Subject: Driverless machine for our weeding and vineyard contracts

Hello,

We weed vegetable beds and low vine rows under contract. Drivers are our scarcest resource in spring, so we want a driverless tool carrier that straddles the bed or row, together with a hoe for it. We build and mend our own field equipment, and want five machines a year. Our fitters must be able to assemble and repair them, with wearing parts from ordinary suppliers.

The growers' wheel tracks run from 1,300 to 2,100 mm between centres, in wheelings 300 mm wide. Clearance under the chassis must go from about 700 to about 1,300 mm. Both must change without tools.

It must take our existing implements on a three-point hitch to ISO 730 category 1: 22 and 19 mm pins, 683 mm lower span, 460 mm mast height. The heaviest weighs 1,200 kg. We own plenty of 40 kg tractor suitcase weights.

The hoe works five strips at 300 mm spacing, about 30 mm deep, and follows the rows at least 100 mm to either side. Expect 2.5 kN of pull at 1 m/s on soft soil. We need 20 hours of hoeing between stops for energy, and 8 km/h between fields.

With the hoe on, it travels on our trailer: bed 4.5 by 2.2 m, carrying 2,600 kg.

It works unattended in dust and rain, with people nearby. It must stop for a person or obstacle, have stop buttons within reach on both sides, and meet ISO 13849 performance level d for its stop functions.

We are aiming at €75,000 a machine for parts and outside work, with no tooling bill that five a year can't carry.

Regards,
Field Equipment Manager

---

**What the field and the trailer ask**

Hoeing sets the continuous load. On soft soil I take rolling resistance as a tenth of the weight. At 2,320 kg with the hoe that is 2.3 kN, and with 2.5 kN of draught the wheels push 4.8 kN. At 1 m/s this is 4.8 kW, or about 6.5 kW of electricity with drive losses and controls.

The 1,200 kg implement sets the structural load. It hangs behind the rear axle, so it loads the rear wheels and lifts the front. I keep at least 20 % of the empty mass on the front wheels. With two 40 kg front weights, each rear wheel then carries 14.7 kN and each front wheel about 2.15 kN.

**Twenty hours of energy within 2,600 kg**

Batteries alone would need 6.5 × 20 = 130 kWh. A 96 V, 160 Ah lithium iron phosphate pack holds 15.4 kWh and weighs 175 kg, so that is about 1,480 kg of packs. The machine would outweigh the trailer's limit.

A 15 kW diesel with a 12 kW generator charges one such pack instead. At about 0.33 l per electrical kWh it burns 2.1 l/h, and the 50 l tank lasts about 23 hours. The pack covers peaks, and stands in the nose as ballast against the hitch.

**Two driven wheels and two free casters**

Four driven and steered wheels would grip better, but need two more drives and four steering actuators. The price aim rules that out. Two rear motors steer by their difference in speed, and the front wheels trail 110 mm behind their swivels.

Each rear wheel needs 4.8 / 2 × 0.625 = 1.5 kN m. A 32 N m motor through a 68:1 planetary gearbox gives about 2 kN m continuously, and 10 km/h at full speed. The gearbox's own taper rollers carry the wheel. A spring-applied brake on each motor parks the machine. The 230 mm rear tyres and the 250 mm front fairings run in the 300 mm wheelings.

**A track that changes by 800 mm**

Each leg slides 400 mm. If left and right tubes shared one line and met in the middle at the narrowest track, only 360 mm of tube would lie inside the hip. At the widest track its tip would be 60 mm outside the chassis.

So the four tubes lie side by side, and their sleeves run on through the chassis. At the narrowest track the opposite hip's inner plate clears them with notches. At the widest track the acetal pads still stand 357 mm apart between centres.

The wheel stands behind both its tubes, so the left rear tube takes more than the whole load: 14.7 × 850/495 − 2.15 × 920/495 = 21 kN. The wheel is then 710 mm outside the sleeve, which makes 15 kN m. The 100 × 100 × 10 tube has a section modulus of 82 cm³, so it sees about 185 MPa, about half of S355's yield. With fourteen front weights and the load 610 mm behind the balls, the wheel carries 17 kN and the tube sees about 220 MPa. A bump can double that to about 440 MPa, which S355 wouldn't stand, and the sleeves leave no room for a larger section. So the tubes are of S700MLH, with about 700 MPa yield. The rest is kept for side slopes. An electric screw jack moves each slide while the machine rolls slowly.

**Six hundred millimetres of lift**

A telescopic column would need long machined guides that also take the wheel's side load. A welded trailing arm needs only bushes. It carries each rear wheel, 820 mm behind its pivot at 800 mm clearance.

With the full implement, the jack holds (14.7 − 1.3) × 820/216 = 51 kN, and 52 kN at the lowest setting. It is rated at 55 kN and 150 kN static. That leaves only 3 kN for friction in the bushes, so lifting at full load is to be tested; the jack's peak is 80 kN. The pivot sees about 50 kN, and the wheel's 215 mm offset adds a tilting moment of 2.9 kN m. The worse loaded of its two 40 × 40 mm bronze bushes carries about 41 kN, or 26 MPa.

A single arm at the front would tip the swivel by 49° over 500 mm of lift, so each caster hangs on a parallelogram. Four locked legs would leave a wheel hanging on uneven ground. The two front oil cylinders therefore share one line, and the machine stands on three points like a tractor. Each cylinder needs about 16 kN empty, and about 25 kN with fourteen front weights and no implement, against 40 kN rated.

**A hitch rooted ahead of the axle**

Short links behind the chassis would swing the implement through a steep arc. I root 1,100 mm links 330 mm ahead of the rear axle. Their balls stand only 768 mm behind it, which saves trailer length and front ballast.

With 1,200 kg centred at the balls, the lift jack needs 34 to 38 kN over its travel, most at the top. It is rated at 50 kN.

The stabilisers hold the lower links 520 mm from their roots. Beyond that, a side load of a fifth of the implement, 2.4 kN, bends one link across its flat with 1.4 kN m. At the stabiliser's hole, 25 mm plate sees about 190 MPa, and lifting adds about 75 MPa at its edges. Plate of 15 mm would see over 500 MPa and yield.

**The hoe**

Five 180 mm shares stand 300 mm apart. A jack shifts their beam 150 mm each way in two collars, and a second rail below takes the twist from the draught. Each tine has an M6 shear bolt, so a stone costs a bolt. Gauge wheels set the depth in 12 mm steps.

**Five a year: cut, fold, saw, turn**

Cast swivel heads or moulded covers would put patterns and moulds on five machines a year. The frame is laser-cut S355 plate and sawn hollow section, welded. Welding moves holes, so the heavy pin holes are cut small and reamed in line afterwards. The gearbox seat is an 8 mm ring that is faced and bored on the finished arm.

The covers are 2 mm 5052 aluminium, folded into flat facets and TIG welded. The legs' pivot pins are 42CrMo4. Motors, gearboxes, jacks, bearings, tyres and hitch fittings are bought.

**Seeing and stopping**

Satellite positioning, cameras and row scanners guide the machine. Five safety scanners, two pressure-sensitive bumpers and three stop buttons feed a safety controller. One button stands on each leg and one on the hoe. Any of them takes the torque off the wheel motors, cuts the jacks, drops the brakes and stops the engine. Restarting needs a reset by hand.

**Cables across moving legs**

Each leg's cables and hose cross the slide in one 54 mm conduit. It rolls in a level U on a tray, so 400 mm of travel moves the bend by 200 mm. Beyond it, free loops at the pivots take up the lift.

**Assembly and service**

The chassis is welded, coated and set on trestles. Hitch and tank go in first, then slides, arms and casters, then the power units. Cables are laid before the covers go on.

The hood draws off forward with the light bar in place. So does the tail cover, rearward, once the bar's two stays are unbolted. A hand-latched door reaches the dipstick, oil filler, coolant bottle and battery disconnect. The tank comes down on its unbolted belly pan.

**Check against the brief**

- Track 1,300 to 2,100 mm: met, at 2 × (850 ± 200) mm.
- Wheelings of 300 mm: met when running straight, up to 445 mm above the ground; the widest item there is the 230 mm rear tyre. Higher up, the rear arms and drives reach over the bed. In sharp turns the casters swing out of the wheelings. Do your headlands leave room for that?
- Clearance of about 700 to 1,300 mm: met only in the middle, with 695 to 1,295 mm under the belly's bolt heads. From about 415 mm out, the tool holders reach about 135 mm below the belly even when raised. The rear drives don't rise with the chassis, and at the narrowest track they leave 580 mm between them. Further out it is missed. For tall crops the tool holders must come off the rear beams by hand pins, hangers and all. That joint has still to be worked out: it must carry a plough's draught without play, and at the narrowest track the tyres pass about 30 mm outside the holders' lugs, where a pin's pull ring needs 50 mm. Do crops over 445 mm on that track need more room?
- Changing both without tools: met with the hoe or no implement, by powered jacks and cylinders. With the hoe, one side carries 11.4 kN instead of 16.9 kN, so friction takes at most about 19 × 11.4/16.9 = 13 kN of a track jack's 20 kN. With 1,200 kg on the hitch at the widest track, friction in the slide pads may take an estimated 19 kN of the track jacks' rated 20 kN, so that case is to be tested, and so is lifting that load. With fourteen front weights it takes about 19 × 25/21 = 23 kN, so the track must then be set before hitching up.
- Category 1 hitch: met, with 22 and 19 mm pins, 683 mm lower span and 460 mm mast height.
- Implement of 1,200 kg: met at 800 mm clearance with two suitcase weights. With the centre of mass estimated 730 mm ahead of the axle, the hitch takes (2,160 × 730 − 432 × 1,770)/768 = about 1,050 kg without them. Missed at full height: the arms swing the rear wheels 323 mm forward, and an estimated 410 kg remains without weights. Load pins in the front jacks stop the hitch and legs from rising once the front wheels carry under 20 % of the empty mass. Do you need more at that height? A load centred 610 mm behind the balls is limited to 590 kg, or needs fourteen weights for the full 1,200 kg. The rear jacks then need about 60 kN, above their rated 55 kN but within their 80 kN peak, so the height should be set before loading.
- Hoe: five strips at 300 mm, cutting 25 to 35 mm deep, with 150 mm of shift each way: met. It reaches the soil only up to about 1,070 mm of clearance.
- Row following: to be tested.
- Pull of 2.5 kN at 1 m/s: met by the drive ratings, with 1.5 kN m needed at each wheel and 2 kN m continuous. Grip and slopes are to be tested.
- Twenty hours: about 23 by calculation, to be tested.
- 8 km/h: met, at 10.
- Trailer of 4.5 by 2.2 m and 2,600 kg: met, at 3.9 m long, 1.92 m wide on the narrowest track and 2,320 kg with the hoe.
- Stop buttons on both sides: met, 815 to 1,415 mm above the ground as the clearance changes.
- Stopping for people, and performance level d: the controller is rated for it; the whole chain is to be tested. Its level must also be calculated, from the failure rates and diagnostics of every part down to the brakes.
- Dust and rain: to be tested.
- Assembly and repair by your fitters: met in layout, with bolted units and bought tyres, bearings, bushes and seals. The shares and acetal pads wear too, but are made to drawing. Can you make them, or must they be stock parts?
- €75,000: not costed, and open until the drives, jacks, scanners and outside work are priced. Free casters, bought drives and the absence of moulds and dies serve it.

The model that follows doesn't yet have removable tool holders. That holds up its release.

design.py (build123d, millimetres) builds the pieces and their assembly, and ends with product, the parts list, where each made piece names the folder of its shop programs. Part 1 of 6:

FILE: design.py
"""Driverless diesel-electric straddle tool carrier, with a bed hoe on its hitch.

It drives toward -y, its left side is +x, and the rear axle stands at y = 0.
Side-view places are (y, z); places across are measured from the middle, on the 1,700 track.
"""

import functools
import math
from collections import defaultdict, namedtuple
from contextlib import contextmanager

from build123d import *


LEFT, RIGHT = 1, -1
SIDES = {LEFT: "left", RIGHT: "right"}

# Main sizes
WHEEL_X = 850  # half the track
TRACK_TRAVEL = 200  # each way, on each side: track 1,300 to 2,100
BELLY_Z = 800  # clearance under the chassis
SINK, RISE = 100, 500  # clearance 700 to 1,300
CASTER_TRAVEL = 40  # each front leg goes this much further at both ends, to follow the ground
REAR_TYRE_R, REAR_TYRE_W, REAR_RIM_R = 625, 230, 406  # 230/95 R32
FRONT_TYRE_R, FRONT_TYRE_W, FRONT_RIM_R = 300, 150, 152  # 6.00-12
KINGPIN_Y, TRAIL = -1880, 110
HUB, PAYLOAD = (0, REAR_TYRE_R), 1200  # kg

# Covers: corners of the outer skin, left half
SKIN, SKIN_BEND, SEAM_GAP, RELIEF = 2, 2, 0.05, 4  # the folds end in small corner reliefs
FLANK_X, NOSE_Y, HOOD_END_Y, TAIL_START_Y, TAIL_END_Y = 755, -2115, -300, -288, 650
FLANK_EDGE = [(-1260, 1190), (-1080, 1180), (-880, 1255), (-780, 1335), (-450, 1370), (-390, 1325), (HOOD_END_Y, 1340)]
FLANK_TOP_REAR, FLANK_TOP_FRONT = (FLANK_X, HOOD_END_Y, 1770), (FLANK_X, -1260, 1580)
CHEEK_OUTER, CHEEK_INNER, KINK_Z = (690, -1430, 1635), (390, -1690, 1640), 1915
CROWN_REAR, CROWN_DIP, CROWN_PEAK, NOSE_TOP_Z = (445, -330, 2000), (330, -1630, 1885), (-1910, 1950), 1905
NOSE_SHOULDER, NOSE_CHIN, JAW_END = (310, NOSE_Y, 1780), (205, NOSE_Y, 995), (-1530, 1010)
PANEL_TOP, PANEL_BOTTOM, PANEL_R, BORDER_W, PANEL_T = (252, 1870), (172, 1045), 60, 24, 5
SCOOP_FRONT, SCOOP_REAR, SCOOP_TOP = (290, -1090), (310, -770), (250, -800, 2080)
TAIL_TOP_Z, TAIL_FALL = 1970, 0.115
TAIL_CROWN, TAIL_CREASE, TAIL_FLANK_Y, TAIL_KINK = (440, TAIL_START_Y), (635, -40), 490, (655, TAIL_START_Y, 1890)
LOBE_INNER_X, LOBE_BOTTOM_Z, VEE, VEE_BOTTOM_Z, VEE_WINDOW_Z = 515, 1500, (160, -30), 1400, 1675
FAIRING_W, FAIRING_NOSE_W, FAIRING_TAIL_W = 250, 196, 120
FAIRING_TAIL = [(-1490, 880), (-1490, 1160), (-1690, 1300)]
FAIRING_FACE = [(-2000, 1300), (-2140, 1090), (-2375, 925), (-2450, 755), (-2450, 570)]
FAIRING_FOOT_Z, SCAN_SLOT_Z, SCAN_SLOT_Y = 290, 540, -2350
BUMPER_T, BUMPER_STUDS, BUMPER_LEAD = 30, ((-60, 60), (-85, 85)), (0, 40)  # the front of each fairing's foot is a pressure-sensitive pad
BUMPER_AT = (FAIRING_FACE[-1][0] + BUMPER_T, (FAIRING_FOOT_Z + SCAN_SLOT_Z) / 2)
FAIRING_ARCH = [(-2340, FAIRING_FOOT_Z), (-2300, 560), (-2180, 690), (-1880, 805)]
CAMERA_WINDOW, PANE_LAP, TAPE_T = (160, 130, 15), 15, 1
VENT_AT, VENT_R, VENT_W = (-1790, 1110), 75, 24

LATCHES = {"flank": (-950, 1310), "jaw": (-1850, 1130), "shoulder": (-1530, 1840), "tail": (440, 1560)}
COVER_SCREW_YS, COVER_SCREW_Z = (-370, -90), 1430
LATCH_HOLE, COVER_SCREW_HOLE = 20, 18  # 6 and 5 of play each way for the two weldments, under the latch's flange or a large washer
DOOR_AT, DOOR, DOOR_WAY, DOOR_LATCHES = (-1520, 1410), (340, 350), (290, 300, 70), ((-145, 145), (-150, 150))  # in the left cheek
FAIRING_BARS, FAIRING_BAR_D = [(-1900, 1240), (-2080, 860)], 25
SENSOR_HEAD_Y, SENSOR_LEAD_Y = -1950, -1860
FILLER_AT, FILLER_CUP, TAIL_PIPE_AT, TAIL_PIPE_HOLE = (-1090, 1400), (130, 70), (-1585, 1720), 84  # both on the left
AIR_WAY, AIR_WAY_Y = (440, 240, 30), (SCOOP_FRONT[1] + SCOOP_REAR[1]) / 2  # the radiator's air leaves under the scoop
TAIL_PLUG, TAIL_PLUG_D, RADIO_AT = (330, -130), 64, (-115, -125)

# Stock
PLATE, THIN_PLATE, THICK_PLATE, HEAVY_PLATE, CAP_T, EAR_T, PANE_T = 10, 8, 15, 20, 4, 6, 3
WELD_PLAY, TUBE_PLAY, PIN_PLAY = 0.3, 1, 0.3  # in cut holes: round turned pieces, round hollow sections as rolled, and round light pins
PIVOT_D, LINK_PIN_D, SMALL_PIN_D, AXLE_D = 40, 30, 20, 25
LOWER_PIN_D, TOP_PIN_D, LOWER_SPAN, MAST_H = 22, 19, 683, 460  # ISO 730 category 1
CLEARANCE = {3: 3.4, 5: 5.5, 6: 6.6, 8: 9, 10: 11, 12: 13.5, 16: 17.5, 18: 20}
PEG_D, PEG_HOLE, PEG_R = 4, 4.2, 12  # a dowel beside each sensor's screw sets its aim
PITCH = {3: 0.5, 5: 0.8, 6: 1, 8: 1.25, 10: 1.5, 12: 1.75, 16: 2, 18: 1.5, 50: 1.5}

# Chassis
CHASSIS_X, CHASSIS_TOP, CHASSIS_FRONT = 340, 1240, -1480
SLEEVE, SLEEVE_WALL, SLIDE, SLIDE_WALL, SLIDE_Z = 130, 6, 100, 10, 1150  # cold-formed hollow sections, EN 10219
SLIDE_YS, SLIDE_END_X, SLEEVE_END_X = {LEFT: (-355, -850), RIGHT: (-210, -705)}, -265, -495  # the sleeves reach into the other side's hip
TRACK_JACK_X, JACK_STAND = -290, 115  # each track jack lies between its slide's tubes, at their height
TRACK_JACK_YS = {LEFT: SLIDE_YS[RIGHT][1] + JACK_STAND, RIGHT: SLIDE_YS[LEFT][0] - JACK_STAND}
COLLAR_FLANGE, COLLAR_L, COLLAR_SCREWS, PAD_PLAY, PAD_R = (140, 180, 10), 60, ((-45, 45), (-78, 78)), 0.8, 10  # pads are milled to suit the tubes as measured
BEAM, BEAM_X, BEAM_YS, CROSS_Y, CROSS_W, OUTRIGGER_W = 140, 445, (-260, 480), -200, 100, 60  # on the narrow track the tyres pass 20 beside the rear beams
DECK_Z, DECK_T, DECK_X, DECK_YS = CHASSIS_TOP + BEAM, 3, 740, (-980, 100)
RAIL, RAIL_X, RAIL_Z, RAIL_FRONT, RAIL_CROSS_Y = 60, 170, 1090, -2070, -1440
POST, POST_X, POST_Y = 50, 195, -225
WEIGHT_BAR, WEIGHT_BAR_H = (-1515, 970), 100

# Legs
LEG_X, HIP_GAP, HIP_TOP = 635, 130, SLIDE_Z + 80
HIP_IN, HIP_OUT = LEG_X - HIP_GAP / 2, LEG_X + HIP_GAP / 2
EYE_HOLE, EYE_BORE, EYE_L, BUSH_FLANGE = 65, 48, 124, 2.5
ARM_PIVOT, ARM_JACK_ANCHOR, ARM_LUG = (-820, 800), (-790, 1015), (660, 200)
ARM_L = math.dist(ARM_PIVOT, HUB)
ARM_ANGLE = -math.degrees(math.asin((ARM_PIVOT[1] - HUB[1]) / ARM_L))
ARM_NOSE_R, ARM_RING_R, ARM_INSET = 55, 180, 6
ARM_FLARE = math.degrees(math.asin((ARM_RING_R - ARM_NOSE_R) / ARM_L))
ARM_IN, ARM_OUT = LEG_X - EYE_L / 2 + ARM_INSET, LEG_X + EYE_L / 2 - ARM_INSET
LOWER_PIVOT, UPPER_PIVOT, LINK_L, LINK_LUG = (-950, 820), (-1010, 1000), 660, (585, 90)
LINK_BOX, LINK_END_R, UPPER_LINK_GAP, LINK_BUSH_D, LUG_GAP = (100, 60), 45, 95, 36, 42
HEAD_BOX_ZS, HEAD_BOX_Y = (715, 795), -1690
HOUSING_D, HOUSING_ZS, SEAL_W = 110, (708, 900), 8
TAPER = (50, 80, 20)  # 32010
CROWN_Z, FORK_GAP, HUB_L = 675, 180, 120
FRONT_AXLE = (KINGPIN_Y + TRAIL, FRONT_TYRE_R)
FRAME_OFFSET, CAMERA_AT, SCANNER_AT = 58, (-2005, 1175), (-2395, 625)
FRONT_SCANNER_TILT = 7  # its plane is 300 high 2,100 ahead and 200 high at 2,900; a stop from top speed takes 2,100

# Each leg's cables and hose cross the track slide in one conduit, which rolls in a level U on a tray
CONDUIT_D, CONDUIT_HOLE, CONDUIT_STAND, LOOP_R, LOOP_X, LOOP_Y = 54, 58, 54, 165, 305, -530
DECK_PLATE_X, DECK_WAY, DECK_WAY_D, LID_WAY_D = 520, (600, LOOP_Y - LOOP_R), 80, 100

# Rear drive
RATIO, SPIGOT_D, GEARBOX_PCD, MOTOR_PCD, BRAKE_PCD = 68, 250, 290, 220, 132
SEAT_D, SEAT_RING_T, SPIGOT_PLAY = 340, 8, 0.1
MOTOR_PILOT, BRAKE_PILOT, RESOLVER_PILOT, SPLINE = (130, 4), (100, 3), (50, 14), (6, 23, 6)  # straight spline 6 x 23 x 28, ISO 14
MOTOR_D, MOTOR_L, ROTOR_D, SHAFT_D, BRAKE_L = 250, 120, 160, 28, 45
STUD_PCD, DISC_BORE, HUB_PILOT = 275, 221, 220.8  # hub-centred eight-stud M18 face, ISO 4107
DISC_X, DISC_R, RIM_PCD = 935, 398, 750

# Hitch, tool holders and hoe
DRAW_PIVOT, DRAW_X, HITCH_L, HITCH_ANGLE, HITCH_RANGE = (-330, 845), 165, 1100, -3, (-30, 13)  # the balls go from 295 to 1,090, or 195 with the legs sunk, 700 or more from the axle
ROCKSHAFT, ROCKSHAFT_D, LIFT_ARM_L, LIFT_ANGLE, LIFT_AT, FLOAT = (-70, 1140), 90, 320, 8, 600, 80
HITCH_JACK_ANCHOR, CRANK_L, TOP_PIVOT, BALL_W, TOP_BALL_W = (-790, 975), 200, (-90, 1266), 35, 44
STABILISER_X, STABILISER_AT, DRAW_TUBE, DRAW_TUBE_Y = 50, 520, 80, -425
LOWER_LINK_T = 25  # behind its stabiliser a link takes the implement's side load across the flat
STAY_EAR, STAY_FOOT, STAY_X = (-70, 2150), (250, 1420), 150
TOOL_TUBE, TOOL_PIVOT_Y, TOOL_PIVOT_ZS, TOOL_LINK_L, TOOL_SWING, TOOL_JACK_AT, TOOL_JACK_Z = 60, 250, (720, 880), 300, 30, 190, 1200
HOLDER_X, TOOL_POST_ZS, KNEE = 465, (615, 920), 220
HOE_BEAM, HOE_HALF, SHIFT_TRAVEL, SHIFT_JACK_XS = (1180, 800), 960, 150, (-150, 600)
DROP_X, STAND_X, SHARE_BAR, SHARE_BAR_Z, ROW_PITCH, HOE_RAIL_Z = 690, 930, 50, 425, 300, 560
SHARE_TIP, SHARE_TILT, HOE_DEPTH, GAUGE_Y, GAUGE_R = (1265, 185), 4, 35, 1055, 110  # the whole edge cuts, 25 to 35 deep as set
DEPTH_STEPS, PARKING_X, PARKING_LIFT = range(-24, 25, 12), 200, 405
HOE_SCANNER_X, HOE_STOP_X, COUPLER_AT = 150, 810, (20, 1405)  # the hoe guards its own rear, and plugs in at the right tower plate

# Light bar
BAR, BAR_Y, BAR_Z, BAR_HALF, WING_L, BAR_SWEEP = 100, -250, 2190, 475, 420, 24
LAMP_X, ANTENNA_Y, STEM_L, LAMP = 365, -410, 22, (150, 70, 92)
WHIP_X, BAR_PAD_X = -430, 135
TAIL_CAMERA, RISER, RISER_D, LEAD_HOLE, LEAD_OFFSET = (560, -110), (135, BAR_Y), 40, 16, 45  # cable ways

# Power and control
BATTERY, BATTERY_Y = (440, 400, 720), -1875  # it stands in the nose, against the hitch's load
ENGINE_Y, CRANK_Z, MOUNT_YS, MOUNT_H = -1170, 1310, (-1090, -1560), 40
BELL_D, BELL_PCD, BELL_PILOT = 355.6, 333.4, 314.3  # SAE J617 No. 5
RADIATOR, RADIATOR_X, RADIATOR_SEAL_T, RADIATOR_GAP, SHROUD_H = (470, 280, 60), 270, 10, 7, 50
BOTTLE, BOTTLE_AT = (100, 70, 170), (255, 1320)
TANK, TANK_Y, STRAP_X = (560, 460, 200), -1100, 150
INVERTER, INVERTER_AT = (260, 170, 110), (450, 0)
POWER_BOX, POWER_BOX_AT = (280, 200, 130), (-340, -530)
CONVERTER, CONVERTER_AT = (280, 150, 90), (-340, -790)
JACK_HUB, JACK_HUB_AT = (290, 130, 70), (0, -410)
SAFETY_UNIT, SAFETY_UNIT_AT = (240, 140, 70), (0, -600)
CONTROL_BOX, CONTROL_BOX_AT = (260, 380, 110), (340, -700)
AUX_BATTERY, AUX_BATTERY_AT = (190, 160, 170), (0, -800)
POWER_PACK, POWER_PACK_AT = (170, 150, 190), (-625, -838)
SWITCH_PANEL, SWITCH_PANEL_AT = (80, 220, 125), (700, -690)
EARTH_STUD = (RAIL_X, -1630)
BOARD, BOARD_HOLES, BOARD_AT, COMPUTER_AT = (160, 100, 1.6), ((-74, 0, 74), (-44, 44)), (0, 90), (0, -90)
STOP_AT, SENSOR_HUB, SENSOR_HUB_AT = (-925, 915), (180, 50, 28), (-1882, 1085)
REAR_SCANNER_Z, REAR_SCANNER_TILT = 1300, 20  # it looks down over the implement
BOARD_PLUGS = {"supply": (-70, -33), "safety": (-34, -39), "bus": (52, -38), "engine run": (66, -12), "work": (-64, 30), "beacon": (-46, 30), "green": (-28, 30),
               "contactor": (24, 30), "left brake": (42, 30), "right brake": (60, 30)}

# Electric screw jacks in four frame sizes, and the front legs' oil cylinder; a turned one has its motor in line with its pins
Jack = namedtuple("Jack", "barrel rod motor offset bore eye width neck case motor_l nose turned piston", defaults=[False, 0])
LIFTER = Jack(80, 50, 110, 100, PIVOT_D, 74, 40, 100, 60, 230, 95, True)
HEAVY = Jack(80, 50, 66, 74, PIVOT_D, 74, 40, 75, 60, 180, 70)
RAM = Jack(73, 40, 0, 50, LINK_PIN_D, 62, 40, 45, 45, 0, 60, piston=63)
LONG = Jack(60, 32, 54, 60, SMALL_PIN_D, 44, 60, 45, 50, 130, 45, True)
LIGHT = Jack(50, 28, 48, 52, SMALL_PIN_D, 40, 60, 40, 45, 120, 45)

# ---------------------------------------------------------------- features that many pieces share

BASE = (Align.CENTER, Align.CENTER, Align.MIN)
TOP = (Align.CENTER, Align.CENTER, Align.MAX)


def onto(a, b, c, x=None, y=None, z=None):
    """The point of the plane through a, b and c that has the two coordinates given."""
    normal, place = (Vector(b) - Vector(a)).cross(Vector(c) - Vector(a)), [x, y, z]
    free = place.index(None)
    place[free] = 0
    place[free] = normal.dot(Vector(a) - Vector(place)) / tuple(normal)[free]
    return tuple(place)


def opposite(point):
    return (-point[0], *point[1:])


def across(*points):
    """A facet that spans the middle, from its corners on the left."""
    return [*points, *(opposite(p) for p in reversed(points))]


def both_sides(facets):
    """Facets of the left half, and their mirror images."""
    return {**{f"left {name}": points for name, points in facets.items()},
            **{f"right {name}": [opposite(p) for p in reversed(points)] for name, points in facets.items()}}


def rim_of(points):
    return list(zip(points, [*points[1:], points[0]]))


def outward(points):
    """A facet's normal: its corners run anticlockwise, seen from outside."""
    return sum((Vector(a).cross(Vector(b)) for a, b in rim_of(points)), Vector()).normalized()


def folded(shell, names=None, t=SKIN, r=SKIN_BEND, relief=RELIEF):
    """Sheet-metal feature: the named facets of a shell as one piece, t thick inward.

    Each facet is folded from the first one before it that it borders on, with inside radius r and a corner relief.
    Where it meets other facets, its edge is set back for a corner weld.
    """
    names = names or list(shell)
    normals = {name: outward(points) for name, points in shell.items()}
    owner = {edge: name for name, points in shell.items() for edge in rim_of(points)}
    folds = [next((a, b) for earlier in names[:k] for a, b in rim_of(shell[earlier]) if owner.get((b, a)) == name)
             for k, name in enumerate(names) if k]

    def way(a, b):
        return (Vector(b) - Vector(a)).normalized()

    def turn(a, b):
        first, second = normals[owner[a, b]], normals[owner[b, a]]
        return math.atan2(first.cross(second).dot(way(a, b)), first.dot(second))

    def set_back(a, b):
        """The edge's line after trimming: a point of it beside a, and its direction."""
        depth = 0
        if (a, b) in folds or (b, a) in folds:
            depth = (r + t * (turn(a, b) > 0)) * math.tan(abs(turn(a, b)) / 2)
        elif (b, a) in owner:
            depth = t * max(math.tan(turn(a, b) / 2), 0) + SEAM_GAP
        return Vector(a) + normals[owner[a, b]].cross(way(a, b)) * depth, way(a, b)

    ends = defaultdict(list)
    for name in names:
        for before, after in rim_of(rim_of(shell[name])):
            (p, u), (q, v) = set_back(*before), set_back(*after)
            corner = p + u * ((q - p).cross(v).dot(normals[name]) / u.cross(v).dot(normals[name]))
            ends[before].append(corner)
            ends[after].append(corner)
    spans = {edge: sorted((corner - Vector(edge[0])).dot(way(*edge)) for corner in corners) for edge, corners in ends.items()}
    for a, b in folds:
        length = (Vector(b) - Vector(a)).length
        start, end = max(spans[a, b][0], length - spans[b, a][1]) + relief, min(spans[a, b][1], length - spans[b, a][0]) - relief
        spans[a, b], spans[b, a] = [start, end], [length - end, length - start]
    bent = {*folds, *((b, a) for a, b in folds)}
    for name in names:
        for before, after in rim_of(rim_of(shell[name])):
            spans[before][1] -= relief * (after in bent and before not in bent)
            spans[after][0] += relief * (before in bent and after not in bent)

    def trimmed(edge):
        point, direction = set_back(*edge)
        return [point + direction * s for s in spans[edge]]

    with BuildPart() as sheet:
        for name in names:
            corners = [p for edge in rim_of(shell[name]) for p in trimmed(edge)]
            corners = [p for p, q in rim_of(corners) if (p - q).length > 1e-4]
            extrude(Face(Wire.make_polygon(corners)), t, dir=-normals[name])
        for a, b in folds:
            (start, end), normal, angle = trimmed((a, b)), normals[owner[a, b]], turn(a, b)
            centre = start - normal * (r + t) if angle > 0 else start + normal * r
            edge_face = Face(Wire.make_polygon([start, end, end - normal * t, start - normal * t]))
            revolve(edge_face, Axis(centre, way(a, b) * math.copysign(1, angle)), abs(math.degrees(angle)))
    return sheet.part


def on_facet(points, x=None, y=None, z=None):
    """A work plane on a facet's outer face, with z pointing outward."""
    normal = outward(points)
    level = Vector(0, 0, 1).cross(normal).normalized() if abs(normal.Z) < 0.999 else Vector(1, 0, 0)
    return Plane(onto(*points[:3], x, y, z), x_dir=level, z_dir=normal)


def outline(corners, radius=0):
    """A closed sketch through (u, v) or (u, v, corner radius)."""
    with BuildSketch() as sketch:
        turning = sum(a[0] * b[1] - a[1] * b[0] for a, b in rim_of(corners))
        Polygon(*(c[:2] for c in (corners if turning > 0 else corners[::-1])), align=None)
        for u, v, r in ((*c, radius)[:3] for c in corners):
            if r:
                fillet(sketch.vertices().sort_by_distance((u, v, 0))[0], r)
    return sketch.sketch


def ring_of(count, diameter, start=0):
    """Places on a bolt circle."""
    return [(diameter / 2 * math.cos(a), diameter / 2 * math.sin(a)) for a in (math.radians(start + 360 * k / count) for k in range(count))]


def grid_of(us, vs):
    return [(u, v) for u in us for v in vs]


def drill(diameter, places, depth=None):
    """Holes along z in the piece being built: through, or down to a depth from each (x, y, z)."""
    with Locations(*places):
        if depth:
            Cylinder(diameter / 2, depth, align=TOP, mode=Mode.SUBTRACT)
        else:
            Hole(diameter / 2)


def pierce(diameter, planes, depth=12):
    """A hole through the sheet at each work plane."""
    with Locations(*(plane.location for plane in planes)):
        Cylinder(diameter / 2, 2 * depth, mode=Mode.SUBTRACT)


def half_section(*points):
    """The (radius, z) outline of a round piece, ready to revolve about z."""
    return Plane.XZ * outline(list(points))


def belt(*circles):
    """The sketch that a belt encloses, laid anticlockwise round circles (u, v, radius)."""
    def heading(a, b):
        return math.atan2(b[1] - a[1], b[0] - a[0]) - math.acos((a[2] - b[2]) / math.dist(a[:2], b[:2]))

    def at(circle, angle):
        return (circle[0] + circle[2] * math.cos(angle), circle[1] + circle[2] * math.sin(angle))

    with BuildSketch() as sketch:
        with BuildLine():
            for (a, b), (_, c) in rim_of(rim_of(circles)):
                comes, goes = heading(a, b), heading(b, c)
                Line(at(a, comes), at(b, comes))
                if b[2]:
                    ThreePointArc(at(b, comes), at(b, comes + (goes - comes) % math.tau / 2), at(b, goes))
        make_face()
    return sketch.sketch


def window(width, height, radius, places):
    """Rounded openings along z, through the piece being built."""
    with BuildSketch() as opening:
        with Locations(*places):
            RectangleRounded(width, height, radius)
    extrude(opening.sketch, 2 * THICK_PLATE, both=True, mode=Mode.SUBTRACT)


def block(xs, ys, zs, radius=0, mode=Mode.ADD):
    """A block between two values on each axis, with its upright edges rounded."""
    corners = [(xs[0], ys[0]), (xs[1], ys[0]), (xs[1], ys[1]), (xs[0], ys[1])]
    extrude(Plane.XY.offset(zs[0]) * outline(corners, radius), zs[1] - zs[0], mode=mode)


def span(size):
    return (-size / 2, size / 2)


def tube_window(size, wall, places):
    """Openings for a square hollow section, at its largest and with its sharpest corners; it lies on their lower edge."""
    window(size + TUBE_PLAY, size + TUBE_PLAY, 1.6 * wall, [(u, v + TUBE_PLAY / 2) for u, v in places])


def rod(diameter, start, end, mode=Mode.ADD):
    """A cylinder from one point to another."""
    along = Vector(end) - Vector(start)
    with Locations(Plane(start, z_dir=along).location):
        Cylinder(diameter / 2, along.length, align=BASE, mode=mode)


def tapped_blind(size, mouth, way, depth):
    """A blind thread, with its core hole three pitches deeper."""
    rod(size, mouth, Vector(mouth) + Vector(way) * depth, Mode.SUBTRACT)
    rod(size - PITCH[size], mouth, Vector(mouth) + Vector(way) * (depth + 3 * PITCH[size]), Mode.SUBTRACT)


def box_tube(width, height, wall, length, mitres=(0, 0)):
    """Hollow section along z from 0, its corners rounded to twice the wall; a mitre moves its end by tan(angle) * x."""
    reach = width if any(mitres) else 0
    with BuildSketch(Plane.XY.offset(-reach)) as profile:
        RectangleRounded(width, height, 2 * wall)
        RectangleRounded(width - 2 * wall, height - 2 * wall, wall, mode=Mode.SUBTRACT)
    with BuildPart() as tube:
        extrude(profile.sketch, length + 2 * reach)
        for z, angle, keep in zip((0, length), mitres, (Keep.TOP, Keep.BOTTOM)) if reach else ():
            split(bisect_by=Plane((0, 0, z), z_dir=(-math.tan(math.radians(angle)), 0, 1)), keep=keep)
    return tube.part


def round_tube(diameter, bore, length, edge=0):
    with BuildPart() as tube:
        Cylinder(diameter / 2, length, align=BASE)
        Hole(bore / 2)
        if edge:
            chamfer(tube.edges().filter_by(GeomType.CIRCLE), edge)
    return tube.part


def flat_bar(width, length, t, radius=0):
    with BuildPart() as bar:
        block(span(width), span(length), (0, t), radius)
    return bar.part


def strip(path, width, t):
    """A bracket folded from strip: its outer face follows a path of (x, z), with the metal on the right."""
    return folded({k: [(a[0], -width / 2, a[1]), (b[0], -width / 2, b[1]), (b[0], width / 2, b[1]), (a[0], width / 2, a[1])]
                   for k, (a, b) in enumerate(zip(path, path[1:]))}, t=t, r=1.5 * t, relief=0)


def swung(pivot, place, angle):
    """A place (u, v) on a link, when the link stands at an angle about its pivot."""
    c, s = math.cos(math.radians(angle)), math.sin(math.radians(angle))
    return (pivot[0] + place[0] * c - place[1] * s, pivot[1] + place[0] * s + place[1] * c)


# ---------------------------------------------------------------- the list of pieces

S355, S235, ALLOY = "structural steel S355", "mild steel S235", "alloy steel 42CrMo4"
SHEET_ALU, BAR_ALU, ACETAL, ACRYLIC = "aluminium 5052-H32", "aluminium 6061-T6", "acetal (POM)", "acrylic"
# Weldments are coated after welding; one whose pieces differ in colour is masked and coated twice
BLACK, GREY, HOOD_GREY, FAIRING_GREY, GREEN = "#1f2124 paint", "#55585d paint", "#56606a paint", "#5a5c61 paint", "#2c8a3c paint"
ZINC, PLASTIC = "zinc steel", "black plastic"
PIECES = {}


def made(name, material, finish, **more):
    PIECES[name] = {"folder": name.lower().replace(" ", "_"), "material": material, "finish": finish, **more}
    return functools.cache


def bought(name, sold_as, finish=None, grams=None, **more):
    PIECES[name] = {"bought": sold_as, **{k: v for k, v in dict(finish=finish, grams=grams).items() if v}, **more}
    return functools.cache


def thread(size, start, end, male=False):
    return {"male": male, "d": size, "pitch": PITCH[size], "from": list(start), "to": list(end)}


# ---------------------------------------------------------------- covers


@functools.cache
def hood_shell():
    flank = [(FLANK_X, y, z) for y, z in FLANK_EDGE]
    kink = onto(FLANK_TOP_REAR, FLANK_TOP_FRONT, CHEEK_OUTER, y=HOOD_END_Y, z=KINK_Z)
    temple = (CROWN_DIP, CHEEK_INNER, NOSE_SHOULDER)
    peak, nose_top = onto(*temple, None, *CROWN_PEAK), onto(*temple, None, NOSE_Y, NOSE_TOP_Z)
    jaw, cheek = (CHEEK_INNER, NOSE_SHOULDER, NOSE_CHIN), (flank[0], CHEEK_OUTER, CHEEK_INNER)
    crease = Vector(outward(list(jaw))).cross(outward(list(cheek)))
    notch = tuple(Vector(CHEEK_INNER) + crease * ((flank[0][2] - CHEEK_INNER[2]) / crease.Z))
    return {
        "crown": across(CROWN_DIP, CROWN_REAR),
        "rise": across(peak, CROWN_DIP),
        "forehead": across(nose_top, peak),
        "nose": across(NOSE_CHIN, NOSE_SHOULDER, nose_top),
        **both_sides({
            "wing": [CROWN_DIP, kink, CROWN_REAR],
            "flank": [FLANK_TOP_REAR, FLANK_TOP_FRONT, *flank],
            "chamfer": [FLANK_TOP_FRONT, FLANK_TOP_REAR, kink, CHEEK_OUTER],
            "shoulder": [CHEEK_OUTER, kink, CROWN_DIP],
            "corner": [flank[0], FLANK_TOP_FRONT, CHEEK_OUTER],
            "cheek": [*cheek, notch],
            "brow": [CHEEK_OUTER, CROWN_DIP, CHEEK_INNER],
            "jaw": [*jaw, onto(*jaw, None, *JAW_END), notch],
            "temple": [CHEEK_INNER, CROWN_DIP, peak, nose_top, NOSE_SHOULDER]})}


@functools.cache
def tail_shell():
    def top(x, y):
        return (x, y, TAIL_TOP_Z - TAIL_FALL * (y - TAIL_START_Y))

    crown, crease, flank_top = top(*TAIL_CROWN), top(*TAIL_CREASE), top(FLANK_X, TAIL_FLANK_Y)
    outer, inner, vee = top(FLANK_X, TAIL_END_Y), top(LOBE_INNER_X, TAIL_END_Y), top(*VEE)
    seam_top, seam_bottom = (FLANK_X, TAIL_START_Y, FLANK_TOP_REAR[2]), (FLANK_X, TAIL_START_Y, FLANK_EDGE[-1][1])
    outer_low, inner_low = (FLANK_X, TAIL_END_Y, LOBE_BOTTOM_Z), (LOBE_INNER_X, TAIL_END_Y, LOBE_BOTTOM_Z)
    return {
        "top": across(crown, crease, flank_top, outer, inner, vee),
        "back": across(vee, (*VEE, VEE_WINDOW_Z)),
        **both_sides({
            "wing": [TAIL_KINK, crease, crown],
            "flank": [seam_bottom, outer_low, outer, flank_top, seam_top],
            "chamfer": [seam_top, flank_top, crease],
            "shoulder": [seam_top, crease, TAIL_KINK],
            "end": [outer_low, inner_low, inner, outer],
            "inner": [inner_low, onto(inner_low, inner, vee, None, VEE[1] + 30, VEE_BOTTOM_Z), (*VEE, VEE_WINDOW_Z), vee, inner]})}


@functools.cache
def fairing_shell():
    """About the wheel plane."""
    tail_y, knee_y, front_y = FAIRING_TAIL[-1][0], FAIRING_FACE[1][0], FAIRING_FACE[-1][0]

    def wall(y, z):
        nose = (FAIRING_W - FAIRING_NOSE_W) * max(knee_y - y, 0) / (knee_y - front_y)
        tail = (FAIRING_W - FAIRING_TAIL_W) * max(y - tail_y, 0) / (FAIRING_TAIL[0][0] - tail_y)
        return ((FAIRING_W - nose - tail) / 2, y, z)

    def between(a, b, y):
        return wall(y, a[1] + (b[1] - a[1]) * (y - a[0]) / (b[0] - a[0]))

    spine = [wall(*p) for p in FAIRING_TAIL + FAIRING_FACE]
    arch = [wall(*p) for p in FAIRING_ARCH]
    knee_low, tail_low = between(*FAIRING_ARCH[2:], knee_y), between(FAIRING_ARCH[-1], FAIRING_TAIL[0], tail_y)
    slot = [wall(SCAN_SLOT_Y, FAIRING_FACE[-1][1]), wall(SCAN_SLOT_Y, SCAN_SLOT_Z)]
    foot = [wall(BUMPER_AT[0], SCAN_SLOT_Z), wall(BUMPER_AT[0], FAIRING_FOOT_Z)]
    strips = ("back", "slope", "top", "window", "shin", "toe", "front")
    return {
        **{name: across(b, a) for name, a, b in zip(strips, spine, spine[1:])},
        "foot": across(*foot[::-1]),
        **both_sides({
            "wall": [*spine[2:5], knee_low, arch[3], tail_low],
            "nose": [*spine[4:], *slot, *foot, *arch[:3], knee_low],
            "tail": [*spine[:3], tail_low]})}


def latch_plane(name, side):
    """Where a latch sits on the hood or the tail cover."""
    shell, facet = (tail_shell(), "flank") if name == "tail" else (hood_shell(), name)
    return on_facet(shell[f"{SIDES[side]} {facet}"], None, *LATCHES[name])


def wall_plane(side, x, place):
    return Plane((side * x, *place), x_dir=(0, 1, 0), z_dir=(side, 0, 0))


def sided(side, *facets):
    return [f"{SIDES[side]} {facet}" for facet in facets]


def crown_point(x, y):
    return onto(*hood_shell()["crown"][:3], x, y)


def air_plane():
    return on_facet(hood_shell()["crown"], 0, AIR_WAY_Y)


def tail_pipe_plane():
    return on_facet(hood_shell()["left brow"], None, *TAIL_PIPE_AT)


def door_plane():
    return on_facet(hood_shell()["left cheek"], None, *DOOR_AT)


@made("Hood top", SHEET_ALU, HOOD_GREY)
def make_hood_top():
    with BuildPart() as top:
        add(folded(hood_shell(), ["crown", "rise", "forehead", "left wing", "right wing"]))
        with BuildSketch(air_plane()):
            RectangleRounded(*AIR_WAY)
        extrude(amount=5, both=True, mode=Mode.SUBTRACT)
    return top.part


@made("Hood scoop", SHEET_ALU, HOOD_GREY)
def make_hood_scoop():
    front, rear = ((x, y, z + SKIN) for x, y, z in (crown_point(*SCOOP_FRONT), crown_point(*SCOOP_REAR)))
    shell = {"roof": across(front, SCOOP_TOP), **both_sides({"side": [SCOOP_TOP, front, rear]})}
    with BuildPart() as scoop:
        add(folded(shell))
        with BuildSketch(on_facet(shell["roof"], 0, SCOOP_FRONT[1] + 40)):
            SlotOverall(170, 26)
        extrude(amount=5, both=True, mode=Mode.SUBTRACT)
    return scoop.part


def hood_flank(side):
    with BuildPart() as flank:
        add(folded(hood_shell(), sided(side, "flank", "chamfer", "shoulder")))
        pierce(LATCH_HOLE, [latch_plane("flank", side), latch_plane("shoulder", side)])
        pierce(COVER_SCREW_HOLE, [wall_plane(side, FLANK_X, (COVER_SCREW_YS[0], COVER_SCREW_Z))])
    return flank.part


@made("Left hood flank", SHEET_ALU, HOOD_GREY)
def make_left_hood_flank():
    with BuildPart() as flank:
        add(hood_flank(LEFT))
        pierce(FILLER_CUP[0] - 6, [wall_plane(LEFT, FLANK_X, FILLER_AT)])
    return flank.part


@made("Right hood flank", SHEET_ALU, HOOD_GREY)
def make_right_hood_flank():
    return mirror(hood_flank(LEFT), Plane.YZ)


@made("Left hood cheek", SHEET_ALU, HOOD_GREY)
def make_left_hood_cheek():
    with BuildPart() as cheek:
        add(folded(hood_shell(), sided(LEFT, "cheek", "corner", "brow")))
        pierce(TAIL_PIPE_HOLE, [tail_pipe_plane()])
        with BuildSketch(door_plane()):
            RectangleRounded(*DOOR_WAY)
            with Locations(*grid_of(*DOOR_LATCHES)):
                Circle(DOOR_NUT_SHANK[0] / 2)
        extrude(amount=5, both=True, mode=Mode.SUBTRACT)
    return cheek.part


@made("Service door", SHEET_ALU, HOOD_GREY)
def make_service_door():
    """Comes off by hand, for the dipstick, the oil filler, the coolant bottle and the battery's disconnect."""
    with BuildPart() as door:
        add(flat_bar(*DOOR, SKIN, 15))
        drill(CLEARANCE[10], grid_of(*DOOR_LATCHES))
    return door.part


@made("Right hood cheek", SHEET_ALU, HOOD_GREY)
def make_right_hood_cheek():
    return mirror(folded(hood_shell(), sided(LEFT, "cheek", "corner", "brow")), Plane.YZ)


@made("Left hood jaw", SHEET_ALU, HOOD_GREY)
def make_left_hood_jaw():
    with BuildPart() as jaw:
        add(folded(hood_shell(), sided(LEFT, "jaw", "temple")))
        pierce(LATCH_HOLE, [latch_plane("jaw", LEFT)])
    return jaw.part


@made("Right hood jaw", SHEET_ALU, HOOD_GREY)
def make_right_hood_jaw():
    return mirror(make_left_hood_jaw(), Plane.YZ)


def panel_outline(inset):
    """The tapered nose panel in (x, z), drawn in by an inset."""
    top, bottom = (PANEL_TOP[0] - inset, PANEL_TOP[1] - inset), (PANEL_BOTTOM[0] - inset, PANEL_BOTTOM[1] + inset)
    return outline(across(bottom, top), PANEL_R - inset)


PANEL_SCREWS = [(side * (PANEL_BOTTOM[0] + (PANEL_TOP[0] - PANEL_BOTTOM[0]) * share - BORDER_W / 2), PANEL_BOTTOM[1] + (PANEL_TOP[1] - PANEL_BOTTOM[1]) * share)
                for side in SIDES for share in (0.1, 0.5, 0.9)]
NOSE_PLANE = Plane.XZ.offset(-NOSE_Y)


@made("Hood nose", SHEET_ALU, "#39443a paint")
def make_hood_nose():
    with BuildPart() as nose:
        add(folded(hood_shell(), ["nose"]))
        extrude(NOSE_PLANE * panel_outline(BORDER_W), 5, both=True, mode=Mode.SUBTRACT)
        pierce(CLEARANCE[5], [NOSE_PLANE.shift_origin((x, NOSE_Y, z)) for x, z in PANEL_SCREWS])
    return nose.part


@made("Nose border", ACRYLIC, "#6fa873 plastic")
def make_nose_border():
    with BuildPart() as border:
        extrude(panel_outline(0), PANEL_T)
        extrude(panel_outline(BORDER_W), PANEL_T, mode=Mode.SUBTRACT)
        drill(7, PANEL_SCREWS)  # room for the acrylic to grow
    return border.part


@made("Nose panel", ACRYLIC, "#5c5c48 plastic")
def make_nose_panel():
    with BuildPart() as panel:
        extrude(panel_outline(0), PANEL_T)
        drill(7, PANEL_SCREWS)
    return panel.part


def tail_top_plane(x, y):
    return on_facet(tail_shell()["top"], x, y)


@made("Tail top", SHEET_ALU, HOOD_GREY)
def make_tail_top():
    """Its openings for the posts and the cables run out at the front edge, so that it draws off rearward."""
    with BuildPart() as top:
        add(folded(tail_shell(), ["top", "left wing", "right wing"]))
        with BuildSketch(*(tail_top_plane(side * POST_X, POST_Y) for side in SIDES)):
            with Locations((0, POST / 2)):
                RectangleRounded(POST + 10, 2 * POST + 10, 8)
        extrude(amount=5, both=True, mode=Mode.SUBTRACT)
        with BuildSketch(tail_top_plane(*RISER)):
            Circle(RISER_D / 2)
            Rectangle(RISER_D / 2, 2 * RISER_D, align=(Align.CENTER, Align.MIN))
        extrude(amount=5, both=True, mode=Mode.SUBTRACT)
        camera = tail_top_plane(*TAIL_CAMERA)
        for diameter, at in ((CLEARANCE[8], (0, 0)), (PEG_HOLE, (0, -2 * PEG_R)), (LEAD_HOLE, (LEAD_OFFSET, 0))):
            pierce(diameter, [camera.shift_origin(camera.from_local_coords((*at, 0)))])
        pierce(TAIL_PLUG_D, [tail_top_plane(*at) for at in (TAIL_PLUG, opposite(TAIL_PLUG))])
        pierce(LEAD_HOLE, [tail_top_plane(*RADIO_AT)])
    return top.part


@made("Left tail flank", SHEET_ALU, HOOD_GREY)
def make_left_tail_flank():
    with BuildPart() as flank:
        add(folded(tail_shell(), sided(LEFT, "flank", "chamfer", "shoulder", "end")))
        pierce(LATCH_HOLE, [latch_plane("tail", LEFT)])
        pierce(COVER_SCREW_HOLE, [wall_plane(LEFT, FLANK_X, (COVER_SCREW_YS[1], COVER_SCREW_Z))])
    return flank.part


@made("Right tail flank", SHEET_ALU, HOOD_GREY)
def make_right_tail_flank():
    return mirror(make_left_tail_flank(), Plane.YZ)


@made("Tail vee", SHEET_ALU, HOOD_GREY)
def make_tail_vee():
    return folded(tail_shell(), ["back", "left inner", "right inner"])


def window_plane():
    return on_facet(fairing_shell()["window"], 0, None, CAMERA_AT[1] + 25)


@made("Fairing face", SHEET_ALU, FAIRING_GREY)
def make_fairing_face():
    with BuildPart() as face:
        add(folded(fairing_shell(), ["top", "window", "shin", "toe", "front"]))
        with BuildSketch(window_plane()):
            RectangleRounded(*CAMERA_WINDOW)
        extrude(amount=5, both=True, mode=Mode.SUBTRACT)
        pierce(CLEARANCE[8], [on_facet(fairing_shell()["top"], 0, SENSOR_HEAD_Y)])
        pierce(PEG_HOLE, [on_facet(fairing_shell()["top"], PEG_R, SENSOR_HEAD_Y)])
        pierce(LEAD_HOLE, [on_facet(fairing_shell()["top"], 0, SENSOR_LEAD_Y)])
    return face.part


@made("Fairing doubler", SHEET_ALU, FAIRING_GREY)
def make_fairing_doubler():
    """Stiffens the top under the row scanner."""
    with BuildPart() as doubler:
        add(flat_bar(FAIRING_W - 30, 80, EAR_T, 10))
        drill(CLEARANCE[8], [(0, 0)])
        drill(PEG_HOLE + 2, [(PEG_R, 0)])
    return doubler.part


@made("Fairing back", SHEET_ALU, FAIRING_GREY)
def make_fairing_back():
    return folded(fairing_shell(), ["slope", "back"])


def bumper_plane():
    return Plane((0, *BUMPER_AT), x_dir=(1, 0, 0), z_dir=(0, -1, 0))


@made("Fairing foot", SHEET_ALU, FAIRING_GREY)
def make_fairing_foot():
    with BuildPart() as foot:
        add(folded(fairing_shell(), ["foot"]))
        with BuildSketch(bumper_plane()):
            with Locations(*grid_of(*BUMPER_STUDS)):
                Circle(CLEARANCE[6] / 2)
            with Locations(BUMPER_LEAD):
                Circle(LEAD_HOLE / 2)
        extrude(amount=5, both=True, mode=Mode.SUBTRACT)
    return foot.part


@made("Left fairing wall", SHEET_ALU, FAIRING_GREY)
def make_left_fairing_wall():
    with BuildPart() as wall:
        add(folded(fairing_shell(), sided(LEFT, "wall", "nose", "tail")))
        pierce(CLEARANCE[8], [wall_plane(LEFT, FAIRING_W / 2, place) for place in FAIRING_BARS])
        with BuildSketch(wall_plane(LEFT, FAIRING_W / 2, VENT_AT)):  # a ring of vents
            Circle(VENT_R + VENT_W / 2)
            Circle(VENT_R - VENT_W / 2, mode=Mode.SUBTRACT)
            for angle in (45, 135):
                Rectangle(3 * VENT_R, 8, rotation=angle, mode=Mode.SUBTRACT)
        extrude(amount=5, both=True, mode=Mode.SUBTRACT)
    return wall.part


@made("Right fairing wall", SHEET_ALU, FAIRING_GREY)
def make_right_fairing_wall():
    return mirror(make_left_fairing_wall(), Plane.YZ)


@made("Camera window", ACRYLIC, "#101214 plastic")
def make_camera_window():
    return flat_bar(CAMERA_WINDOW[0] + 2 * PANE_LAP, CAMERA_WINDOW[1] + 2 * PANE_LAP, PANE_T, CAMERA_WINDOW[2])


# ---------------------------------------------------------------- light bar


def wing_plane(side):
    """The root of a wing: z runs out along it, and x across it to the rear."""
    sweep = math.radians(BAR_SWEEP)
    return Plane((side * BAR_HALF, BAR_Y, BAR_Z + BAR / 2), x_dir=(side * math.sin(sweep), math.cos(sweep), 0), z_dir=(side * math.cos(sweep), -math.sin(sweep), 0))


BAR_WALL, END_CAMERA_AT, ROW_LAMP_AT, DRIVER_HOLE = 3, WING_L - 45, WING_L - 130, 22
CAMERA_LEAD, BAR_SCREWS = 20, [(0, BAR_Y), *((side * x, y) for side in SIDES for x, y in ((POST_X, POST_Y), (LAMP_X, BAR_Y)))]
END_CAMERA_PEG = swung((0, END_CAMERA_AT), (-2 * PEG_R, 0), -BAR_SWEEP)
RIVET_HOLE, RIVET_DROP, RIVET_INSET = 5, 30, 45
WING_RIVETS = (RIVET_INSET, WING_L - RIVET_INSET / 2)
BAR_CUT, WING_CUT = (BAR, BAR, BAR_WALL, 2 * BAR_HALF, (-BAR_SWEEP / 2, BAR_SWEEP / 2)), (BAR, BAR, BAR_WALL, WING_L, (-BAR_SWEEP / 2, 0))


@made("Bar middle", BAR_ALU, HOOD_GREY)
def make_bar_middle():
    """Along z from its right end; x points to the rear and y upward."""
    with BuildPart() as bar:
        add(box_tube(*BAR_CUT))
        for x, y in BAR_SCREWS:
            rod(CLEARANCE[8], (y - BAR_Y, 0, BAR_HALF + x), (y - BAR_Y, -BAR, BAR_HALF + x), Mode.SUBTRACT)
            rod(DRIVER_HOLE, (y - BAR_Y, 0, BAR_HALF + x), (y - BAR_Y, BAR, BAR_HALF + x), Mode.SUBTRACT)  # for the driver
        for diameter, x in ((RISER_D, RISER[0]), (LEAD_HOLE, LEAD_OFFSET)):  # cable ways
            rod(diameter, (0, 0, BAR_HALF + x), (0, -BAR, BAR_HALF + x), Mode.SUBTRACT)
        rod(LEAD_HOLE, (0, 0, BAR_HALF + WHIP_X), (0, BAR, BAR_HALF + WHIP_X), Mode.SUBTRACT)
        for x in (-LAMP_X, LAMP_X):
            rod(PEG_HOLE, (0, 0, BAR_HALF + x + PEG_R), (0, -BAR, BAR_HALF + x + PEG_R), Mode.SUBTRACT)
        for z in (RIVET_INSET, 2 * BAR_HALF - RIVET_INSET):
            rod(RIVET_HOLE, (0, -RIVET_DROP, z), (BAR, -RIVET_DROP, z), Mode.SUBTRACT)
    return bar.part


def bar_wing(side):
    with BuildPart() as wing:
        add(box_tube(*WING_CUT))
        rod(CLEARANCE[8], (0, 0, END_CAMERA_AT), (0, side * BAR, END_CAMERA_AT), Mode.SUBTRACT)
        rod(DRIVER_HOLE, (0, 0, END_CAMERA_AT), (0, -side * BAR, END_CAMERA_AT), Mode.SUBTRACT)
        rod(LEAD_HOLE, (0, 0, END_CAMERA_AT - CAMERA_LEAD), (0, side * BAR, END_CAMERA_AT - CAMERA_LEAD), Mode.SUBTRACT)
        rod(PEG_HOLE, (END_CAMERA_PEG[0], 0, END_CAMERA_PEG[1]), (END_CAMERA_PEG[0], side * BAR, END_CAMERA_PEG[1]), Mode.SUBTRACT)
        for z in WING_RIVETS:
            rod(RIVET_HOLE, (0, -side * RIVET_DROP, z), (BAR, -side * RIVET_DROP, z), Mode.SUBTRACT)
        if side == RIGHT:
            rod(LEAD_HOLE, (0, 0, ROW_LAMP_AT - LEAD_OFFSET), (BAR, 0, ROW_LAMP_AT - LEAD_OFFSET), Mode.SUBTRACT)
            rod(CLEARANCE[8], (0, 0, ROW_LAMP_AT), (BAR, 0, ROW_LAMP_AT), Mode.SUBTRACT)
            rod(DRIVER_HOLE, (0, 0, ROW_LAMP_AT), (-BAR, 0, ROW_LAMP_AT), Mode.SUBTRACT)
    return wing.part


@made("Left bar wing", BAR_ALU, HOOD_GREY)
def make_left_bar_wing():
    return bar_wing(LEFT)


@made("Right bar wing", BAR_ALU, HOOD_GREY)
def make_right_bar_wing():
    return bar_wing(RIGHT)


@made("Bar cap", SHEET_ALU, HOOD_GREY)
def make_bar_cap():
    return flat_bar(BAR - 2, BAR - 2, BAR_WALL, 5)


@made("Bar shelf", SHEET_ALU, HOOD_GREY)
def make_bar_shelf():
    """Reaches forward from the bar, for the antenna above and the stereo camera below."""
    reach = BAR_Y - BAR / 2 - ANTENNA_Y
    with BuildPart() as shelf:
        extrude(belt((-70, reach, 0), (0, 0, 40), (70, reach, 0)), EAR_T)
        drill(CLEARANCE[16], [(0, 0)])
        drill(PEG_HOLE, [(0, 1.5 * PEG_R)])
    return shelf.part


@made("Stay ear", SHEET_ALU, HOOD_GREY)
def make_stay_ear():
    with BuildPart() as ear:
        extrude(belt((BAR_Y + BAR / 2, BAR_Z + 10, 0), (*STAY_EAR, 18), (BAR_Y + BAR / 2, BAR_Z + 60, 0)), EAR_T)
        drill(CLEARANCE[8], [STAY_EAR])
    return ear.part


STAY_L, STAY_T, STAY_END = math.dist(STAY_EAR, STAY_FOOT), 6, 16


@made("Bar stay", S235, ZINC)
def make_bar_stay():
    """Along x from its upper hole; z points outboard from the ear's outer face."""
    step = MAST_HALF + PLATE - STAY_X
    with BuildPart() as stay:
        add(strip([(-STAY_END, STAY_T), (60, STAY_T), (STAY_L - 60, STAY_T + step), (STAY_L + STAY_END, STAY_T + step)], 22, STAY_T))
        drill(CLEARANCE[8], [(0, 0), (STAY_L, 0)])
    return stay.part


GUARD_T, GUARD_PIVOT = 3, 62

@made("Guard", S235, BLACK)
def make_guard():
    half = LAMP[0] / 2 + GUARD_T
    with BuildPart() as guard:
        add(strip([(half, GUARD_PIVOT + 45), (half, 0), (-half, 0), (-half, GUARD_PIVOT + 45)], 50, GUARD_T))
        drill(CLEARANCE[8], [(0, 0)])
        drill(PEG_HOLE, [(PEG_R, 0)])
        rod(CLEARANCE[8], (-half, 0, GUARD_PIVOT), (half, 0, GUARD_PIVOT), Mode.SUBTRACT)
    return guard.part


GUARD_STEM_RING = (36, 8, STEM_L, 1)


@made("Guard stem", BAR_ALU, "black anodised aluminium")
def make_guard_stem():
    with BuildPart() as stem:
        add(round_tube(*GUARD_STEM_RING))
        drill(PEG_D, [(PEG_R, 0)])
    return stem.part


# ---------------------------------------------------------------- chassis

ALL_SLIDE_YS = sorted(y for ys in SLIDE_YS.values() for y in ys)
CHASSIS_IN, OUTRIGGER_Y, SHAFT_PLAY = CHASSIS_X - THIN_PLATE, LATCHES["flank"][0], 0.1
SKID_Y, SKID_Z, BELLY_END, BELLY_T = CHASSIS_FRONT + 100, BELLY_Z + 100, -230, 4
PAN_END, PAN_FLANGE, PAN_SCREWS = -480, 65, [(y, BELLY_Z + 40) for y in (-1320, -930, -540)]
SHIM, PAN_HOLE = (50, 50, 3), 14  # the pan goes in with a shim's play on each side, and its screws have 2 each way
PAN_X = CHASSIS_IN - SHIM[2]
BATTERY_SCREWS = grid_of((-RAIL_X, RAIL_X), span(BATTERY[1] - 100))
STRAP_W, STRAP_T, STRAP_FOOT = 40, 2, 36
STRAP_SCREWS = grid_of((-STRAP_X, STRAP_X), span(TANK[1] + 2 * STRAP_T + STRAP_FOOT))
SWITCH_SCREWS = [(SWITCH_PANEL_AT[0], SWITCH_PANEL_AT[1] + v) for v in span(SWITCH_PANEL[1] + 30)]
DECK_TOP, RAIL_TOP, RAIL_START = DECK_Z + DECK_T, RAIL_Z + RAIL, ALL_SLIDE_YS[0] - SLEEVE / 2
FOOT_T, FOOT_W, CLINCH_SHANK, DOOR_NUT_SHANK = 4, 22, (8.7, 0.9), (10.5, 1.4)


def feet_of(size):
    """Screw holes in the two foot flanges of a boxed unit."""
    return grid_of(span(size[0] + FOOT_W), span(size[1] - 30))


DECK_UNITS = [("Power box", POWER_BOX, POWER_BOX_AT), ("Converter", CONVERTER, CONVERTER_AT), ("Jack hub", JACK_HUB, JACK_HUB_AT), ("Control box", CONTROL_BOX, CONTROL_BOX_AT),
              ("Safety controller", SAFETY_UNIT, SAFETY_UNIT_AT), ("Auxiliary battery", AUX_BATTERY, AUX_BATTERY_AT), ("Power pack", POWER_PACK, POWER_PACK_AT),
              ("Inverter", INVERTER, INVERTER_AT), ("Inverter", INVERTER, opposite(INVERTER_AT))]
DECK_SCREWS = [(at[0] + u, at[1] + v) for _, size, at in DECK_UNITS for u, v in feet_of(size)]


@made("Side plate", S355, BLACK)
def make_side_plate():
    """Two ears cradle the cross beam, a crest carries the deck, and a nose the weight bar."""
    (y, z), (front, back), (nose_y, nose_z) = ROCKSHAFT, (CROSS_Y + v for v in span(CROSS_W + TUBE_PLAY)), WEIGHT_BAR
    saddle = [(back + 70, DECK_Z, 20), (back, DECK_Z), (back, CHASSIS_TOP), (front, CHASSIS_TOP), (front, DECK_Z), (front - 40, DECK_Z, 10), (front - 45, CHASSIS_TOP, 10)]
    crest = [(-780, CHASSIS_TOP, 15), (-795, DECK_Z, 10), (-865, DECK_Z, 10), (-880, CHASSIS_TOP, 15)]
    nose = [(CHASSIS_FRONT, nose_z + 100, 20), (nose_y - 20, nose_z + 60, 10), (nose_y - 20, nose_z - 60, 10)]
    with BuildPart() as plate:
        extrude(outline([*nose, (CHASSIS_FRONT, SKID_Z, 20), (SKID_Y, BELLY_Z, 20), (BELLY_END, BELLY_Z, 20), (y + 70, z - 70, 50), (y + 70, z + 80, 50),
                         *saddle, *crest, (CHASSIS_FRONT, CHASSIS_TOP, 40)]), THIN_PLATE)
        tube_window(SLEEVE, SLEEVE_WALL, [(y, SLIDE_Z) for y in ALL_SLIDE_YS])
        window(76, 150, 12, [(y, SLIDE_Z - 25) for y in TRACK_JACK_YS.values()])
        window(360, 110, 40, [(-1160, 1130)])
        drill(8, [(y + u, SLIDE_Z + v) for y in ALL_SLIDE_YS for u, v in grid_of(*COLLAR_SCREWS)])
        drill(PAN_HOLE, PAN_SCREWS)
        drill(PIVOT_D + SHAFT_PLAY, [ROCKSHAFT])
        drill(LOWER_PIN_D + PIN_PLAY, [DRAW_PIVOT])
    return plate.part


SLEEVE_CUT = (SLEEVE, SLEEVE, SLEEVE_WALL, CHASSIS_X - SLEEVE_END_X)


@made("Sleeve", S355, BLACK)
def make_sleeve():
    """Its weld seam lies to the rear, in the pads' grooves."""
    return box_tube(*SLEEVE_CUT)


@made("Belly pan", S355, BLACK)
def make_belly_pan():
    """The fuel tank's tray, folded up at the front as a skid. It unbolts, so that the tank is lowered out on it."""
    rear, front, lip = (PAN_X, PAN_END, BELLY_Z), (PAN_X, SKID_Y, BELLY_Z), (PAN_X, CHASSIS_FRONT + 10, SKID_Z - 10)
    flange = [front, rear, *((x, y, z + PAN_FLANGE) for x, y, z in (rear, front))]
    with BuildPart() as pan:
        add(folded({"floor": across(rear, front), "skid": across(front, lip), **both_sides({"flange": flange})}, t=BELLY_T, r=6, relief=8))
        drill(CLEARANCE[8], [(u, TANK_Y + v, BELLY_Z + BELLY_T) for u, v in STRAP_SCREWS], BELLY_T)
        drill(20, [(0, y, BELLY_Z + BELLY_T) for y in (SKID_Y + 30, PAN_END - 40)], BELLY_T)  # drains
        pierce(CLEARANCE[10], [wall_plane(side, PAN_X, at) for side in SIDES for at in PAN_SCREWS])
    return pan.part


@bought("Pan shim", "slotted shims 50 x 50, slot 13, stainless, packed to the gap from 0.5 and 1 mm leaves", "steel", material="stainless steel 304")
def make_pan_shim():
    """Its slot opens toward +y."""
    with BuildPart() as shim:
        add(flat_bar(*SHIM, 5))
        window(13, SHIM[1], 6, [(0, SHIM[1] / 2 - 6.5)])
    return shim.part


@made("Tank strap", S235, ZINC)
def make_tank_strap():
    """Along x over the tank, with its feet on z = 0."""
    half, top = TANK[1] / 2 + STRAP_T, TANK[2] + STRAP_T
    with BuildPart() as strap:
        add(strip([(-half - STRAP_FOOT, STRAP_T), (-half, STRAP_T), (-half, top), (half, top), (half, STRAP_T), (half + STRAP_FOOT, STRAP_T)], STRAP_W, STRAP_T))
        drill(CLEARANCE[8], [(v, 0) for v in span(2 * half + STRAP_FOOT)])
    return strap.part


FILLER_SEAT_X, FILLER_SCREWS = FLANK_X - SKIN - 2 - FILLER_CUP[1], ring_of(3, FILLER_CUP[0] + 22, 90)


@made("Filler bracket", S355, BLACK)
def make_filler_bracket():
    """Reaches forward from the outrigger."""
    root = OUTRIGGER_Y - OUTRIGGER_W / 2
    with BuildPart() as bracket:
        extrude(belt((root, CHASSIS_TOP + 10, 0), (root, DECK_Z - 10, 0), (*FILLER_AT, FILLER_CUP[0] / 2 + 25)), THIN_PLATE)
        drill(70, [FILLER_AT])
        drill(6, [(FILLER_AT[0] + u, FILLER_AT[1] + v) for u, v in FILLER_SCREWS])
    return bracket.part


@made("Weight bar", S355, BLACK)
def make_weight_bar():
    """Takes up to fourteen 40 kg tractor suitcase weights, against a long and heavy implement."""
    return flat_bar(2 * CHASSIS_IN, WEIGHT_BAR_H, HEAVY_PLATE)


CROSS_BEAM_CUT = (CROSS_W, BEAM, 6, 2 * BEAM_X - BEAM)


@made("Cross beam", S355, BLACK)
def make_cross_beam():
    return box_tube(*CROSS_BEAM_CUT)


REAR_BEAM_CUT = (BEAM, BEAM, 5, BEAM_YS[1] - BEAM_YS[0])


@made("Rear beam", S355, GREY)
def make_rear_beam():
    return box_tube(*REAR_BEAM_CUT)


@made("Beam cap", S355, GREY)
def make_beam_cap():
    with BuildPart() as cap:
        add(flat_bar(BEAM - 6, BEAM - 6, CAP_T, 8))
        drill(6, [(0, 0)])  # vents the beam
    return cap.part


OUTRIGGER_CUT = (OUTRIGGER_W, BEAM, 4, 2 * (FLANK_X - SKIN - THIN_PLATE))


@made("Outrigger", S355, BLACK)
def make_outrigger():
    return box_tube(*OUTRIGGER_CUT)


@made("Outrigger cap", S355, BLACK)
def make_outrigger_cap():
    with BuildPart() as cap:
        add(flat_bar(OUTRIGGER_W - 4, BEAM - 4, THIN_PLATE, 6))
        drill(8, [(0, 0)])
    return cap.part


RAIL_CROSS_CUT = (RAIL, RAIL, 4, 2 * CHASSIS_IN)


@made("Rail cross", S355, BLACK)
def make_rail_cross():
    return box_tube(*RAIL_CROSS_CUT)


ENGINE_RAIL_CUT = (RAIL, RAIL, 8, RAIL_START - RAIL_FRONT)
